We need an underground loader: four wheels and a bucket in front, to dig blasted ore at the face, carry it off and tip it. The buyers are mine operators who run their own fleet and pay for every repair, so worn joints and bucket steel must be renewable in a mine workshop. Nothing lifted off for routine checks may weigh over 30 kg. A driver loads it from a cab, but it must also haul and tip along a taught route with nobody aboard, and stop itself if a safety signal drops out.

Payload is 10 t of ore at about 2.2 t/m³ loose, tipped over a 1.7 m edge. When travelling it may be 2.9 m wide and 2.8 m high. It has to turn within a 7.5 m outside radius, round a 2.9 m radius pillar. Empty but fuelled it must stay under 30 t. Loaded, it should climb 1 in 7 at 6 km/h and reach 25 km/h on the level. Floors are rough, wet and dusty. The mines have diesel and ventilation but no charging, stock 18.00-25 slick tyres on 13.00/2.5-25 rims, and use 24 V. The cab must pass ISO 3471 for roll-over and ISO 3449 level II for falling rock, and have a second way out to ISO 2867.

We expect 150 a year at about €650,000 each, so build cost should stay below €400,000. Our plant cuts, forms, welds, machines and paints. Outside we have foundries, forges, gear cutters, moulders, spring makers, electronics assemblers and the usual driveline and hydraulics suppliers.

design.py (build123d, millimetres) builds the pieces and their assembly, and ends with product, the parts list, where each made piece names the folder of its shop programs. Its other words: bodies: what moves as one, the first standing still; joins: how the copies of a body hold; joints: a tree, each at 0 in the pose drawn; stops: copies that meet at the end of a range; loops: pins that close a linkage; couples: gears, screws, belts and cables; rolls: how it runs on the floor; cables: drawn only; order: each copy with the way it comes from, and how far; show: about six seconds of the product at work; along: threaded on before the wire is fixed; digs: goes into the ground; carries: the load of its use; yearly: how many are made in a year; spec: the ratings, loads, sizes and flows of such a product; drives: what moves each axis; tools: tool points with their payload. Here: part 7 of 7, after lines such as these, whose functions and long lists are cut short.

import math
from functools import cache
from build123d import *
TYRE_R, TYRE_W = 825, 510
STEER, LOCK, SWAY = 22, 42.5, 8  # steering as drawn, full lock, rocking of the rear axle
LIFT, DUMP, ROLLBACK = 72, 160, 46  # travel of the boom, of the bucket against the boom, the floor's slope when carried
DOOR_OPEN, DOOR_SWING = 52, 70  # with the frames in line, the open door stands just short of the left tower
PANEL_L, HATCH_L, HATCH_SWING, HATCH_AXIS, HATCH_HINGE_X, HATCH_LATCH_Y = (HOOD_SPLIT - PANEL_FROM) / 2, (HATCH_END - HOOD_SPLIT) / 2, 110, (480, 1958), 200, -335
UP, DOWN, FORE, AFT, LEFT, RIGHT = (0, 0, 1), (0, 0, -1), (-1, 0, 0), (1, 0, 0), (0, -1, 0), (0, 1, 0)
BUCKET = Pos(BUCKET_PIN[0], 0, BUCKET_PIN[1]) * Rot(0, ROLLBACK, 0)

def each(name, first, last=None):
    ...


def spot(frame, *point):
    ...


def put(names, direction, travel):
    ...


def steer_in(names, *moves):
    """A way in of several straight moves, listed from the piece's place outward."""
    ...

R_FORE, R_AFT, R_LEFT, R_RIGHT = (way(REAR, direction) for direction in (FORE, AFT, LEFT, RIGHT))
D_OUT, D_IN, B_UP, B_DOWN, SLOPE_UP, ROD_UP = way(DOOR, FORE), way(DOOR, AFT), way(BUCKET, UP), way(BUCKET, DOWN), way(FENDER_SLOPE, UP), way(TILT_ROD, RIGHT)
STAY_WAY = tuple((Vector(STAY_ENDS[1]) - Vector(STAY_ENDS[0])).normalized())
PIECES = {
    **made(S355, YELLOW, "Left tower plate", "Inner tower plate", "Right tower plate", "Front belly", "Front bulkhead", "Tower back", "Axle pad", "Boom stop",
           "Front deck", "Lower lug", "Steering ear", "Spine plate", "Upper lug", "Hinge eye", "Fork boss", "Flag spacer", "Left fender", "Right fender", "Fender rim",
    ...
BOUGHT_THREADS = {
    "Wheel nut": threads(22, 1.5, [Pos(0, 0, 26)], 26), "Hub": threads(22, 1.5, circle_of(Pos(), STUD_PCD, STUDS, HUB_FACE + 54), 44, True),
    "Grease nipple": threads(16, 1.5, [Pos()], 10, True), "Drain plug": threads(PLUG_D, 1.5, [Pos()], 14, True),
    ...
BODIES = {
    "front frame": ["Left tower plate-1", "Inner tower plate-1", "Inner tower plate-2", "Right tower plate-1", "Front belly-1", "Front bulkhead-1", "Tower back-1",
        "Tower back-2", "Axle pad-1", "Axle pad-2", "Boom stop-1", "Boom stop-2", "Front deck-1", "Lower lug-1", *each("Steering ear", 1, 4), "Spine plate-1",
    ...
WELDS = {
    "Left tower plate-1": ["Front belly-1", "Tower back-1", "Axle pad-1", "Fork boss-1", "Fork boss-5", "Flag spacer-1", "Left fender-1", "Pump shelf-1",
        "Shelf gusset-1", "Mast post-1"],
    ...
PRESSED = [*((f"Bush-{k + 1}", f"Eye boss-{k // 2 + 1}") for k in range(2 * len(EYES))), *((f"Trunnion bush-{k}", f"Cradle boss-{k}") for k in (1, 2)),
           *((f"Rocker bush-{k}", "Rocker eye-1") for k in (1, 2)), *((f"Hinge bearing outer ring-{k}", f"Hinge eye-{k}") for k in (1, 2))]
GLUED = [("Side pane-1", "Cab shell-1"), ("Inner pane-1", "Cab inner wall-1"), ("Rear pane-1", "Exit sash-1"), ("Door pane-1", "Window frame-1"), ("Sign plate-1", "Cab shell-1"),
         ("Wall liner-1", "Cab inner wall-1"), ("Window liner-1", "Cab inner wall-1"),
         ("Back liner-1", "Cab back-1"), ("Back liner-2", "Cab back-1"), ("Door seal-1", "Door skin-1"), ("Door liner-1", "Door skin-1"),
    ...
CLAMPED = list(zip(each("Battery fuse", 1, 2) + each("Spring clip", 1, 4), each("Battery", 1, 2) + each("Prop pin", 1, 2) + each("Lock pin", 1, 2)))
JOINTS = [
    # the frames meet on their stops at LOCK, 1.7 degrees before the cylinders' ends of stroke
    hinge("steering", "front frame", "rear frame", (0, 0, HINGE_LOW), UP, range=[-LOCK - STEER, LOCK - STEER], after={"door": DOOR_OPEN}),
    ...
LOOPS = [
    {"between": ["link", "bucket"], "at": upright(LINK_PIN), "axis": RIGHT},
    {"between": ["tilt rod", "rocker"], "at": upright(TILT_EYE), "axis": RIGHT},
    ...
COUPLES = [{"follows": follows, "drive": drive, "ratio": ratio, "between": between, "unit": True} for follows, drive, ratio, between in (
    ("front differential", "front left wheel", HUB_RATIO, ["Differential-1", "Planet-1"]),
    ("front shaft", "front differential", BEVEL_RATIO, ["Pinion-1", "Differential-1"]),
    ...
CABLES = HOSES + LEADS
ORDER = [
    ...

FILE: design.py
    {"group": "boom", "steps": [
        {"put": ["Boom arm-1"]}, put(["Cross tube-1"], RIGHT, 200), put(["Rocker ear-1"], RIGHT, 600), put(["Boom arm-2"], RIGHT, 200),
        steer_in(["Tube cap-1", *each("Eye boss", 1, 6), "Rocker eye-1"], (LEFT, 100), (UP, 1500)), put(["Tube cap-2"], RIGHT, 100),
        put(["Lamp foot-2", "Lamp foot-3"], UP, 100), put(each("Lamp cheek", 1, 4), UP, 100), put(["Lamp roof-2", "Lamp roof-3"], UP, 100), put(["Bush-1"], LEFT, 100),
        steer_in(["Bush-2"], (RIGHT, 70), (UP, 600)), steer_in(["Bush-3"], (LEFT, 70), (UP, 600)), put(["Bush-4"], RIGHT, 100), put(["Bush-5"], LEFT, 100),
        steer_in(["Bush-6"], (RIGHT, 70), (UP, 800)), steer_in(["Bush-7"], (LEFT, 70), (UP, 800)), put(["Bush-8"], RIGHT, 100), put(["Bush-9"], LEFT, 100),
        steer_in(["Bush-10"], (RIGHT, 70), (UP, 1700)), steer_in(["Bush-11"], (LEFT, 70), (UP, 1700)), put(["Bush-12"], RIGHT, 100), put(["Rocker bush-1"], LEFT, 500),
        put(["Rocker bush-2"], RIGHT, 500), put(["Rocker seal-1", "Dirt seal-1", "Dirt seal-5", "Dirt seal-9"], LEFT, 500),
        steer_in(["Dirt seal-3", "Dirt seal-7", "Dirt seal-11"], (LEFT, 10), (UP, 1700)),
        put(["Rocker seal-2", "Dirt seal-4", "Dirt seal-8", "Dirt seal-12"], RIGHT, 500),
        steer_in(["Dirt seal-2", "Dirt seal-6", "Dirt seal-10"], (RIGHT, 10), (UP, 1700)), put(["Work lamp-1", "Lamp lens-1"], AFT, 1400),
        steer_in(["Bolt M8x16-21"], (DOWN, 30), (FORE, 1700)), steer_in(["Bolt M8x16-22"], (DOWN, 30), (AFT, 1300)), put(["Work lamp-2", "Lamp lens-2"], AFT, 1400),
        steer_in(["Bolt M8x16-23"], (DOWN, 30), (FORE, 1700)), steer_in(["Bolt M8x16-24"], (DOWN, 30), (AFT, 1300)),
    ]},
    {"group": "rocker", "steps": [
        {"put": ["Rocker plate-1"]}, put(["Rocker spacer-1"], UP, 100), put(["Rocker plate-2"], UP, 100), put(["Rocker spacer-2"], UP, 900),
        put(["Rocker end boss-1", "Rocker end boss-3", "Rocker boss-1"], LEFT, 100), put(["Rocker end boss-2", "Rocker end boss-4", "Rocker boss-2"], RIGHT, 100),
        put(each("Pin keeper", 10, 12), UP, 100),
    ]},
    {"group": "link", "steps": [
        {"put": ["Bucket link-1"]}, put(["Eye boss-7", "Eye boss-8"], LEFT, 200), put(["Bush-13"], LEFT, 100), put(["Bush-14"], RIGHT, 100), put(["Bush-15"], LEFT, 100),
        put(["Bush-16"], RIGHT, 100), put(["Dirt seal-13", "Dirt seal-15"], LEFT, 100), put(["Dirt seal-14", "Dirt seal-16"], RIGHT, 100),
    ]},
    {"group": "bucket", "steps": [
        {"put": ["Bucket floor-1"]}, put(["Lip-1"], LEFT, 2500), put(["Bucket pocket-1"], LEFT, 1800), put(["Bucket rib-1"], LEFT, 800),
        put(["Link ear-1", "Link ear-2"], RIGHT, 1400), steer_in(["Middle boss-3"], (LEFT, 60), (AFT, 300)), put(["Middle boss-4"], RIGHT, 1200),
        put(["Bucket rib-2", "Bucket shell-1"], B_UP, 2000), put(["Bucket shell-2", "Bucket side-1", "Bucket lug-1", "Bucket lug-2"], B_UP, 2400),
        steer_in(["Fork boss-9"], (LEFT, 80), (FORE, 120), (UP, 1600)), put(["Fork boss-12"], RIGHT, 800), steer_in(["Fork boss-10"], (RIGHT, 90), (B_DOWN, 500)),
        steer_in(["Fork boss-11"], (LEFT, 90), (B_DOWN, 500)), put(["Bucket side-2"], RIGHT, 100), put(["Side band-1"], LEFT, 100), put(["Side band-2"], RIGHT, 100),
        put(["Side cutter-1"], LEFT, 100), put(["Side cutter-2"], RIGHT, 100), put(["Heel band-1"], LEFT, 100), put(["Heel band-2"], RIGHT, 100),
        put(["Spill plate-1"], B_UP, 300), put(each("Wear strip", 1, 5), RIGHT, 2500), put(["Heel plate-1", "Heel plate-2"], DOWN, 400),
        put(["Back stiffener-1", "Back stiffener-2"], B_UP, 500),
        put(["Stiffener end-1", "Stiffener end-2", "Middle channel-1", "Inner channel-1", "Inner channel-2", "Outer channel-1", "Outer channel-2", "Bucket stop-1",
            "Bucket stop-2"], B_UP, 1000),
        put(["Bucket stop-3", "Bucket stop-4"], B_DOWN, 500), put(["Pin keeper-13", "Pin keeper-14"], B_UP, 600), put(["Pin keeper-15"], LEFT, 1200),
        put(["@link"], B_UP, 400), steer_in(["Main pin-8"], (LEFT, 310), (B_UP, 1200)), put(["Grease nipple-9"], LEFT, 1200),
        steer_in(["Pin cap-8"], (RIGHT, 20), (B_UP, 1200)), put(["Bolt M20x40-13"], RIGHT, 1200),
    ]},
    {"group": "front frame", "steps": [
        {"put": ["Left tower plate-1"]}, put(["Front belly-1"], RIGHT, 100), put(["Inner tower plate-1"], RIGHT, 900), put(["Front bulkhead-1"], RIGHT, 900),
        put(["Front deck-1"], RIGHT, 900),
        put(["Spine plate-1", "Spine plate-2"], RIGHT, 700), steer_in(["Middle boss-1"], (LEFT, 60), (UP, 400)), put(["Middle boss-2"], RIGHT, 600),
        put(["Inner tower plate-2", "Right tower plate-1", "Tower back-1"], UP, 1500), put(["Tower back-2"], UP, 1500), put(["Axle pad-1", "Axle pad-2"], FORE, 700),
        put(["Boom stop-1", "Boom stop-2"], FORE, 1600), put(["Lower lug-1"], DOWN, 200), put([*each("Steering ear", 1, 4), "Upper lug-1"], UP, 1500),
        put(["Hinge eye-1"], DOWN, 200), steer_in(["Hinge eye-2"], (DOWN, 100), (LEFT, 700)), put(["Fork boss-1", "Fork boss-5"], LEFT, 100),
        put(["Fork boss-4", "Fork boss-8"], RIGHT, 100), steer_in(["Fork boss-2"], (RIGHT, 80), (UP, 300)), steer_in(["Fork boss-3"], (LEFT, 80), (UP, 300)),
        steer_in(["Fork boss-6"], (RIGHT, 80), (FORE, 1600)), steer_in(["Fork boss-7"], (LEFT, 80), (FORE, 1600)), put(["Flag spacer-1"], LEFT, 100),
        put(["Flag spacer-2"], RIGHT, 100), put(["Left fender-1", "Right fender-1"], UP, 1400), put(["Fender rim-1", "Fender rim-2", "Pump shelf-1"], UP, 1400),
        put(["Shelf gusset-1"], LEFT, 600), put(each("Prop lug", 1, 4), AFT, 1100), put(["Handrail-1", "Mast post-1"], UP, 500), put(["Lamp foot-1"], UP, 100),
        put(["Mast cheek-1", "Mast cheek-2"], UP, 100), put(["Mast roof-1", "Sensor arm-1"], UP, 600), put(["Lock lug-1"], AFT, 800),
        put(["Pin keeper-1", "Pin keeper-2"], UP, 700), put(each("Pin keeper", 3, 5), FORE, 1600), put(["Pin keeper-6", "Pin keeper-7"], UP, 1800),
        steer_in(["Hinge bearing outer ring-1", "Hinge bearing inner ring-1"], (UP, 120), (LEFT, 1200)), steer_in(["Bearing cover-1"], (UP, 40), (LEFT, 1300)),
        steer_in(each("Bolt M10x30", 1, 6), (UP, 50), (LEFT, 1200)), steer_in(["Hinge bearing outer ring-2", "Hinge bearing inner ring-2"], (UP, 120), (LEFT, 1200)),
        steer_in(["Bearing cover-2"], (UP, 40), (LEFT, 1300)), put(each("Bolt M10x30", 7, 9), UP, 600), steer_in(["Bolt M10x30-10"], (UP, 50), (LEFT, 1200)),
        put(["Bolt M10x30-11", "Bolt M10x30-12"], UP, 600),
        put(["Axle housing-1", "Spindle-1", "Spindle-2", "Brake pack-1", "Brake pack-2", "Ring gear-1", "Ring gear-2", *each("Hub bearing cone", 1, 4),
            *each("Hub bearing cup", 1, 4), "Hub-1", "Hub-2", *each("Planet", 1, 6), "Differential-1", "Pinion-1"], DOWN, 700),
        put(each("Bolt M24x80", 1, 8), DOWN, 600), put(["Front shaft-1", "Support bearing-1"], AFT, 1700),
        steer_in(["Bolt M12x30-1", "Bolt M12x30-2"], (AFT, 30), (UP, 120), (AFT, 1700)),
        steer_in(["Bolt M12x30-3", "Bolt M12x30-4"], (AFT, 30), (DOWN, 200), (FORE, 800)), put(each("Bolt M12x40", 1, 4), AFT, 800),
        put(["Front yoke-1", "Cardan cross-1", "Cardan cross-2", "Slip tube-1", "Slip shaft-1", "Rear yoke-1"], AFT, 600),
        steer_in(each("Bolt M12x30", 5, 7), (AFT, 30), (LEFT, 1200)), steer_in(["Bolt M12x30-8"], (AFT, 30), (RIGHT, 1100)), put(["Boom valve-1"], AFT, 1200),
        put(each("Bolt M8x16", 13, 16), AFT, 1200), put(["Front module-1"], UP, 1000), put(["Bolt M8x16-19", "Bolt M8x16-20"], AFT, 1200),
        put(["Grease divider-1"], LEFT, 600), put(["Bolt M8x16-11", "Bolt M8x16-12"], LEFT, 600), put(["Grease pump-1"], UP, 900),
        put(["Bolt M8x16-9", "Bolt M8x16-10"], UP, 1000), put(["Extinguisher-1", "Extinguisher bracket-1"], SLOPE_UP, 1100),
        steer_in(["Bolt M8x16-5"], (SLOPE_UP, 30), (LEFT, 200)), put(["Bolt M8x16-6"], SLOPE_UP, 900), steer_in(["Bolt M8x16-7"], (SLOPE_UP, 30), (LEFT, 200)),
        put(["Bolt M8x16-8"], SLOPE_UP, 1100), put(["Work lamp-3", "Lamp lens-3"], AFT, 1200), steer_in(["Bolt M8x16-1"], (DOWN, 30), (FORE, 1600)),
        steer_in(["Bolt M8x16-2"], (DOWN, 30), (AFT, 1100)), put(["Camera-1"], LEFT, 700), steer_in(["Bolt M8x16-3"], (DOWN, 30), (RIGHT, 1700)),
        put(["Bolt M8x16-4"], DOWN, 1900), put(["Fender edge-1"], UP, 100), put(each("Bolt M8x20", 1, 5), LEFT, 100), put(["Fender edge-2"], UP, 100),
        put(each("Bolt M8x20", 6, 10), RIGHT, 100), put(["Upper type plate-1", "Lower type plate-1"], LEFT, 600),
    ]},
    {"group": "lower hinge pin", "steps": [
        {"put": ["Hinge pin-1"]}, put(["Shim-2"], UP, 300), put(["Bearing spacer-2"], UP, 300),
    ]},
    {"group": "upper hinge pin", "steps": [
        {"put": ["Hinge pin-2"]}, put(["Shim-4"], UP, 300), put(["Bearing spacer-4"], UP, 300),
    ]},
    {"group": "front hatch", "steps": [
        {"put": ["Engine hatch-1"]}, put(["Hatch hinge post-1", "Hatch hinge post-2", "Hatch hinge leaf-1", "Hatch hinge leaf-2"], UP, 100),
        put(["Latch housing-2", "Latch handle-2"], UP, 100), put(["Bolt M8x16-148", "Bolt M8x16-149"], UP, 100), put(["Latch tongue-2"], DOWN, 100),
        put(["Bolt M8x16-152"], DOWN, 100),
    ]},
    {"group": "rear hatch", "steps": [
        {"put": ["Engine hatch-2"]}, put(["Hatch hinge post-3", "Hatch hinge post-4", "Hatch hinge leaf-3", "Hatch hinge leaf-4"], UP, 100),
        put(["Latch housing-3", "Latch handle-3"], UP, 100), put(["Bolt M8x16-150", "Bolt M8x16-151"], UP, 100), put(["Latch tongue-3"], DOWN, 100),
        put(["Bolt M8x16-153"], DOWN, 100),
    ]},
    {"put": ["@rear frame"]},
    # the sleeve under the midship shaft waits lifted in its boss until the frames stand together
    put(["@front frame"], R_FORE, 1100) | {"aside": {"Bearing spacer-1": (0, 0, 40)}}, steer_in(each("Bolt M12x30", 9, 12), (R_FORE, 50), (UP, 1800)),
    put(["@lower hinge pin"], DOWN, 400), put([*each("Bolt M12x40", 5, 10), "Grease nipple-18"], DOWN, 100), steer_in(["@upper hinge pin"], (DOWN, 320), (R_LEFT, 1400)),
    steer_in(each("Bolt M12x40", 17, 22), (DOWN, 60), (R_LEFT, 1300)), steer_in(["Grease nipple-19"], (DOWN, 30), (R_LEFT, 1300)),
    steer_in(["Shim-1"], (UP, 10), (R_LEFT, 1300)), steer_in(["Hinge cap-1"], (UP, 30), (R_LEFT, 1400)), steer_in(["Bolt M12x40-11"], (UP, 60), (R_LEFT, 1300)),
    steer_in(["Bolt M12x40-12", "Bolt M12x40-13"], (UP, 50), (R_LEFT, 1300)), steer_in(each("Bolt M12x40", 14, 16), (UP, 60), (R_LEFT, 1200)),
    steer_in(["Bolt M20x50-1"], (UP, 70), (R_LEFT, 1300)), steer_in(["Bearing spacer-3"], (UP, 120), (R_LEFT, 1300)), steer_in(["Shim-3"], (UP, 10), (R_LEFT, 1300)),
    steer_in(["Hinge cap-2"], (UP, 30), (R_LEFT, 1400)), put(["Bolt M12x40-23", "Bolt M12x40-24"], UP, 700),
    steer_in(["Bolt M12x40-25", "Bolt M12x40-26"], (UP, 60), (R_LEFT, 1300)), put(["Bolt M12x40-27"], UP, 700), steer_in(["Bolt M12x40-28"], (UP, 40), (R_LEFT, 1200)),
    steer_in(["Bolt M20x50-2"], (UP, 70), (R_LEFT, 1300)), put(["Marker post-1", "Marker post-2"], R_FORE, 2400), put(["Marker bar-1"], R_LEFT, 1300),
    steer_in(["Bolt M8x35-1", "Bolt M8x35-2"], (UP, 40), (R_LEFT, 1300)), steer_in(["Angle magnet-1"], (UP, 10), (R_LEFT, 1300)), put(["Angle sensor-1"], LEFT, 1200),
    steer_in(["Bolt M8x16-17"], (DOWN, 30), (RIGHT, 30), (UP, 600)), steer_in(["Bolt M8x16-18"], (DOWN, 30), (LEFT, 1100)), put(["Steering eye pin-1"], UP, 2100),
    put(["Grease nipple-14"], UP, 1900), put(["Steering eye pin-2"], UP, 2100), put(["Grease nipple-15"], UP, 1900), put(["Steering cap-1"], DOWN, 200),
    put(["Bolt M20x40-1"], DOWN, 200), put(["Steering cap-2"], DOWN, 200), put(["Bolt M20x40-2"], DOWN, 200), put(each("Rubber pad", 13, 16), UP, 1900),
    put(["Tie pad-1", "Tie pad-2"], R_LEFT, 1200), steer_in(["@cab"], (UP, 5), (R_LEFT, 1700)),
    steer_in(["Tie sleeve-1", "Tie sleeve-2"], (R_LEFT, 120), (R_FORE, 2700)), steer_in(["Rebound pad-17", "Rebound pad-18"], (R_LEFT, 120), (R_FORE, 2600)),
    steer_in(["Mount washer-17", "Mount washer-18"], (R_LEFT, 120), (R_FORE, 2500)), steer_in(["Bolt M20x100-1", "Bolt M20x100-2"], (R_LEFT, 120), (R_FORE, 2700)),
    steer_in(["Cab sleeve-1"], (UP, 200), (R_LEFT, 200), (R_FORE, 1600)), steer_in(["Cab sleeve-2"], (UP, 200), (R_RIGHT, 40), (R_FORE, 600)),
    steer_in(["Cab sleeve-3"], (UP, 200), (R_LEFT, 200), (R_FORE, 2100)), steer_in(["Cab sleeve-4"], (UP, 200), (R_RIGHT, 450), (R_FORE, 2200)),
    steer_in(["Rebound pad-13"], (UP, 120), (R_LEFT, 200), (R_FORE, 1600)), steer_in(["Rebound pad-14"], (UP, 120), (R_RIGHT, 120), (R_FORE, 800)),
    steer_in(["Rebound pad-15"], (UP, 120), (R_LEFT, 200), (R_FORE, 2200)), steer_in(["Rebound pad-16"], (UP, 580), (R_RIGHT, 80), (R_FORE, 1300)),
    steer_in(["Mount washer-13"], (UP, 120), (R_LEFT, 200), (R_FORE, 1600)), steer_in(["Bolt M20x70-1"], (UP, 200), (R_LEFT, 200), (R_FORE, 1600)),
    steer_in(["Mount washer-14"], (UP, 120), (R_RIGHT, 80), (R_FORE, 700)), steer_in(["Bolt M20x70-2"], (UP, 200), (R_RIGHT, 40), (R_FORE, 600)),
    steer_in(["Mount washer-15"], (UP, 120), (R_LEFT, 200), (R_FORE, 2200)), steer_in(["Bolt M20x70-3"], (UP, 200), (R_LEFT, 200), (R_FORE, 2100)),
    steer_in(["Mount washer-16"], (UP, 570), (R_RIGHT, 80), (R_FORE, 1300)), steer_in(["Bolt M20x70-4"], (UP, 200), (R_RIGHT, 450), (R_FORE, 2200)),
    put(["Stay barrel-1", "Stay rod-1"], STAY_WAY, 4100), steer_in(["Stay stud-1"], (UP, 40), (R_RIGHT, 60), (R_FORE, 600)),
    steer_in(["@door"], (R_FORE, 620), (UP, 1800)), steer_in(["Bolt M8x16-131", "Bolt M8x16-132"], (R_FORE, 30), (DOWN, 700)),
    steer_in(["Bolt M8x16-133", "Bolt M8x16-134"], (R_FORE, 40), (R_RIGHT, 60), (UP, 1000)), put(["Stay stud-2"], UP, 400),
    steer_in(["Lift barrel-1", "Lift rod-1"], (UP, 580), (FORE, 1600)), put(["Lift barrel-2", "Lift rod-2"], UP, 1600),
    steer_in(["Main pin-9"], (RIGHT, 450), (FORE, 450), (UP, 1600)), put(["Grease nipple-10"], RIGHT, 2700), put(["Pin flag-1"], LEFT, 600),
    put(["Bolt M20x40-16", "Bolt M12x40-29"], LEFT, 600), steer_in(["Main pin-10"], (LEFT, 450), (FORE, 450), (UP, 1600)),
    steer_in(["Grease nipple-11"], (LEFT, 30), (FORE, 1500)), put(["Pin flag-2"], RIGHT, 1800), put(["Bolt M20x40-17", "Bolt M12x40-30"], RIGHT, 1900),
    put(["Tilt barrel-1", "Tilt rod-1", "Tilt rod eye-1"], UP, 1100), steer_in(["Main pin-5"], (LEFT, 310), (UP, 1000)),
    steer_in(["Grease nipple-6"], (LEFT, 30), (UP, 1000)), put(["Pin cap-5"], RIGHT, 2300), put(["Bolt M20x40-10"], RIGHT, 2300), put(["@boom"], FORE, 2700),
    put(["Main pin-1"], LEFT, 900), put(["Grease nipple-2"], LEFT, 600), steer_in(["Pin cap-1"], (RIGHT, 20), (UP, 1000)),
    steer_in(["Bolt M20x40-6"], (RIGHT, 60), (UP, 900)), put(["Main pin-2"], RIGHT, 2100), put(["Grease nipple-3"], RIGHT, 1800),
    steer_in(["Pin cap-2"], (LEFT, 20), (UP, 1000)), steer_in(["Bolt M20x40-7"], (LEFT, 60), (UP, 900)), put(["Clevis pin-1"], LEFT, 900),
    put(["Grease nipple-12"], LEFT, 600), steer_in(["Pin cap-9"], (RIGHT, 20), (UP, 1200)), put(["Bolt M20x40-14"], RIGHT, 2800), put(["Clevis pin-2"], RIGHT, 2100),
    put(["Grease nipple-13"], RIGHT, 1900), steer_in(["Pin cap-10"], (LEFT, 20), (UP, 1200)), steer_in(["Bolt M20x40-15"], (LEFT, 60), (UP, 1200)),
    put(["@rocker"], DOWN, 1500), put(["Rocker pin-1"], LEFT, 1300), put(["Grease nipple-1"], LEFT, 1000), put(["Rocker cap-1"], RIGHT, 2300),
    put(["Bolt M20x40-5"], RIGHT, 2300), put(["Main pin-6"], LEFT, 1300), put(["Grease nipple-7"], LEFT, 1000), put(["Pin cap-6"], RIGHT, 2300),
    put(["Bolt M20x40-11"], RIGHT, 2300), put(["Rod guard-1"], ROD_UP, 800), put(["Bolt M12x30-29", "Bolt M12x30-30"], ROD_UP, 700), put(["@bucket"], FORE, 1300),
    steer_in(["Main pin-3"], (RIGHT, 310), (DOWN, 400)), steer_in(["Grease nipple-4"], (RIGHT, 30), (DOWN, 300)),
    steer_in(["Pin cap-3"], (LEFT, 20), (UP, 1260), (FORE, 2000)), steer_in(["Bolt M20x40-8"], (LEFT, 60), (UP, 1300), (FORE, 2000)),
    steer_in(["Main pin-4"], (LEFT, 310), (DOWN, 400)), steer_in(["Grease nipple-5"], (LEFT, 30), (DOWN, 300)),
    steer_in(["Pin cap-4"], (RIGHT, 20), (UP, 1260), (FORE, 2000)), steer_in(["Bolt M20x40-9"], (RIGHT, 60), (UP, 1300), (FORE, 2000)), put(["Main pin-7"], LEFT, 1400),
    put(["Grease nipple-8"], LEFT, 1200), put(["Pin cap-7"], RIGHT, 2300), put(["Bolt M20x40-12"], RIGHT, 2300), put(["Boom prop-1"], UP, 2000),
    steer_in(["Prop pin-1", "Prop pin-2"], (RIGHT, 170), (AFT, 100), (UP, 1900)), put(["Spring clip-1"], DOWN, 500), put(["Spring clip-2"], UP, 1500),
    put(["Front cover-1", "Front cover-2"], R_AFT, 4600), steer_in(each("Bolt M10x30", 13, 20), (UP, 30), (R_FORE, 6300)),
    steer_in(["@front hatch"], (R_RIGHT, 60), (UP, 700)), steer_in(["@rear hatch"], (R_RIGHT, 60), (UP, 700)), put(each("Bolt M8x16", 99, 106), R_RIGHT, 1400),
    put(["Engine hood-1"], UP, 1200), put(each("Bolt M10x30", 21, 26), UP, 900), put(["Hood grommet-1", "Scanner-2"], UP, 900),
    put(["Bolt M8x16-33", "Bolt M8x16-34"], UP, 900), put(["Camera-3"], UP, 900), put(["Bolt M8x16-37", "Bolt M8x16-38"], UP, 900), put(["Safety radio-1"], UP, 900),
    put(["Bolt M8x16-97", "Bolt M8x16-98"], UP, 900), put(["Rim-1", "Tyre-1"], LEFT, 700), put(each("Wheel nut", 1, 24), LEFT, 400),
    put(["Rim-2", "Tyre-2"], RIGHT, 1800), put(each("Wheel nut", 25, 48), RIGHT, 1500), put(["Rim-3", "Tyre-3"], R_LEFT, 1800),
    put(each("Wheel nut", 49, 72), R_LEFT, 1300), put(["Rim-4", "Tyre-4"], R_RIGHT, 1600), put(each("Wheel nut", 73, 96), R_RIGHT, 1100),
]

DIGGING, DUMPED = -231, -367  # the tilt rod's travel with the bucket's floor on the ground, and with the raised bucket emptied
product = {
    "name": "Underground mining loader, 10 t",
    "yearly": 150,
    "pieces": {name: {**piece, **({"threads": BOUGHT_THREADS[name]} if name in BOUGHT_THREADS else {})} for name, piece in PIECES.items()},
    "bodies": BODIES,
    "joins": [[a, b, "weld"] for a, others in WELDS.items() for b in others] + [[a, b, "press"] for a, b in PRESSED] + [[a, b, "glue"] for a, b in GLUED]
    + [[a, b, "clamp"] for a, b in CLAMPED] + [["Driver socket-1", "Driver board-1", "solder"]],
    "joints": JOINTS,
    "stops": [{"joint": "steering", "at": -LOCK - STEER, "between": ["Upper lug-1", "Steering stop-1"]},
              {"joint": "steering", "at": LOCK - STEER, "between": ["Upper lug-1", "Steering stop-2"]},
              {"joint": "boom", "at": 0, "between": ["Boom arm-1", "Boom stop-1"]},
              {"joint": "bucket", "at": 0, "between": ["Bucket stop-1", "Boom arm-1"]},
              {"joint": "bucket", "at": DUMP, "between": ["Bucket stop-3", "Boom arm-1"]},
              {"joint": "axle rocking", "at": -SWAY, "between": ["Cradle pad-1", "Left frame side-1"]},
              {"joint": "axle rocking", "at": SWAY, "between": ["Cradle pad-2", "Right frame side-1"]},
              {"joint": "door", "at": DOOR_OPEN, "between": ["Door seal-1", "Cab front-1"]},
              {"joint": "door", "at": DOOR_OPEN - DOOR_SWING, "between": ["Door skin-1", "Door hinge post-1"]},
              {"joint": "front hatch", "at": 0, "between": ["Engine hatch-1", "Left frame side-1"]},
              {"joint": "front hatch", "at": HATCH_SWING, "between": ["Hatch hinge leaf-1", "Hatch hinge post-1"]},
              {"joint": "rear hatch", "at": 0, "between": ["Engine hatch-2", "Left frame side-1"]},
              {"joint": "rear hatch", "at": HATCH_SWING, "between": ["Hatch hinge leaf-3", "Hatch hinge post-3"]}],
    "loops": LOOPS,
    "couples": COUPLES,
    # At 224 bar a cylinder's torque changes with its lever, and peak is the best lever. Rated is steering at full lock; the boom at 24 degrees, where
    # the full bucket asks most (at full height it gives 319 kNm). The tilt cylinder's 851 kN give the bucket 99 kNm against 74 when it is carried,
    # 140 against 116 when it is level at full height, and 331 at breakout; it dumps with the rod side's 638 kN
    "drives": [{"joint": "steering", "by": ["Steering barrel-1", "Steering rod-1"], "rated": 84000, "peak": 105000, "speed": 14},
               {"joint": "boom", "by": ["Lift barrel-1", "Lift rod-1"], "rated": 570000, "peak": 620000, "speed": 9, "brake": True},
               {"joint": "tilt rod", "by": ["Tilt barrel-1", "Tilt rod-1"], "rated": 851000, "peak": 851000, "speed": 96, "brake": True},
               {"joint": "rear left wheel", "by": ["Engine-1", "Crankshaft-1"], "rated": 115000, "peak": 180000, "speed": 600, "brake": True}],
    "tools": [{"on": "Bucket floor-1", "at": spot(BUCKET, -1000, 0, 115), "payload_kg": 10000}],
    "rolls": {"along": FORE, "wheels": [["front left wheel", "Tyre-1"], ["front right wheel", "Tyre-2"]]},
    "digs": ["Lip-1", "Bucket floor-1"],
    "carries": [{"on": ["Bucket floor-1"], "newtons": 98100}],
    "cables": CABLES,
    "order": ORDER,
    "show": [{"move": {"door": DOOR_OPEN}, "seconds": 0.6}, {"move": {"latch": 90}, "seconds": 0.3}, {"light": True, "seconds": 0.2},
             {"move": {"steering": -STEER, "boom": 0, "tilt rod": DIGGING}, "seconds": 1}, {"move": {"roll": math.pi / 2 * TYRE_R, "rear left wheel": 90}, "seconds": 1},
             {"move": {"boom": 0, "tilt rod": 0}, "seconds": 0.7}, {"move": {"roll": 0, "rear left wheel": 0}, "seconds": 0.8},
             {"move": {"steering": -LOCK - STEER + 10, "boom": LIFT, "tilt rod": 0}, "seconds": 1.5}, {"move": {"boom": LIFT, "tilt rod": DUMPED}, "seconds": 1},
             {"move": {"boom": LIFT, "tilt rod": 0}, "seconds": 0.6}, {"move": {"steering": 0, "boom": 0, "tilt rod": 0}, "seconds": 1.2}],
    "spec": {"grams": 27200000, "volts": 24},
}
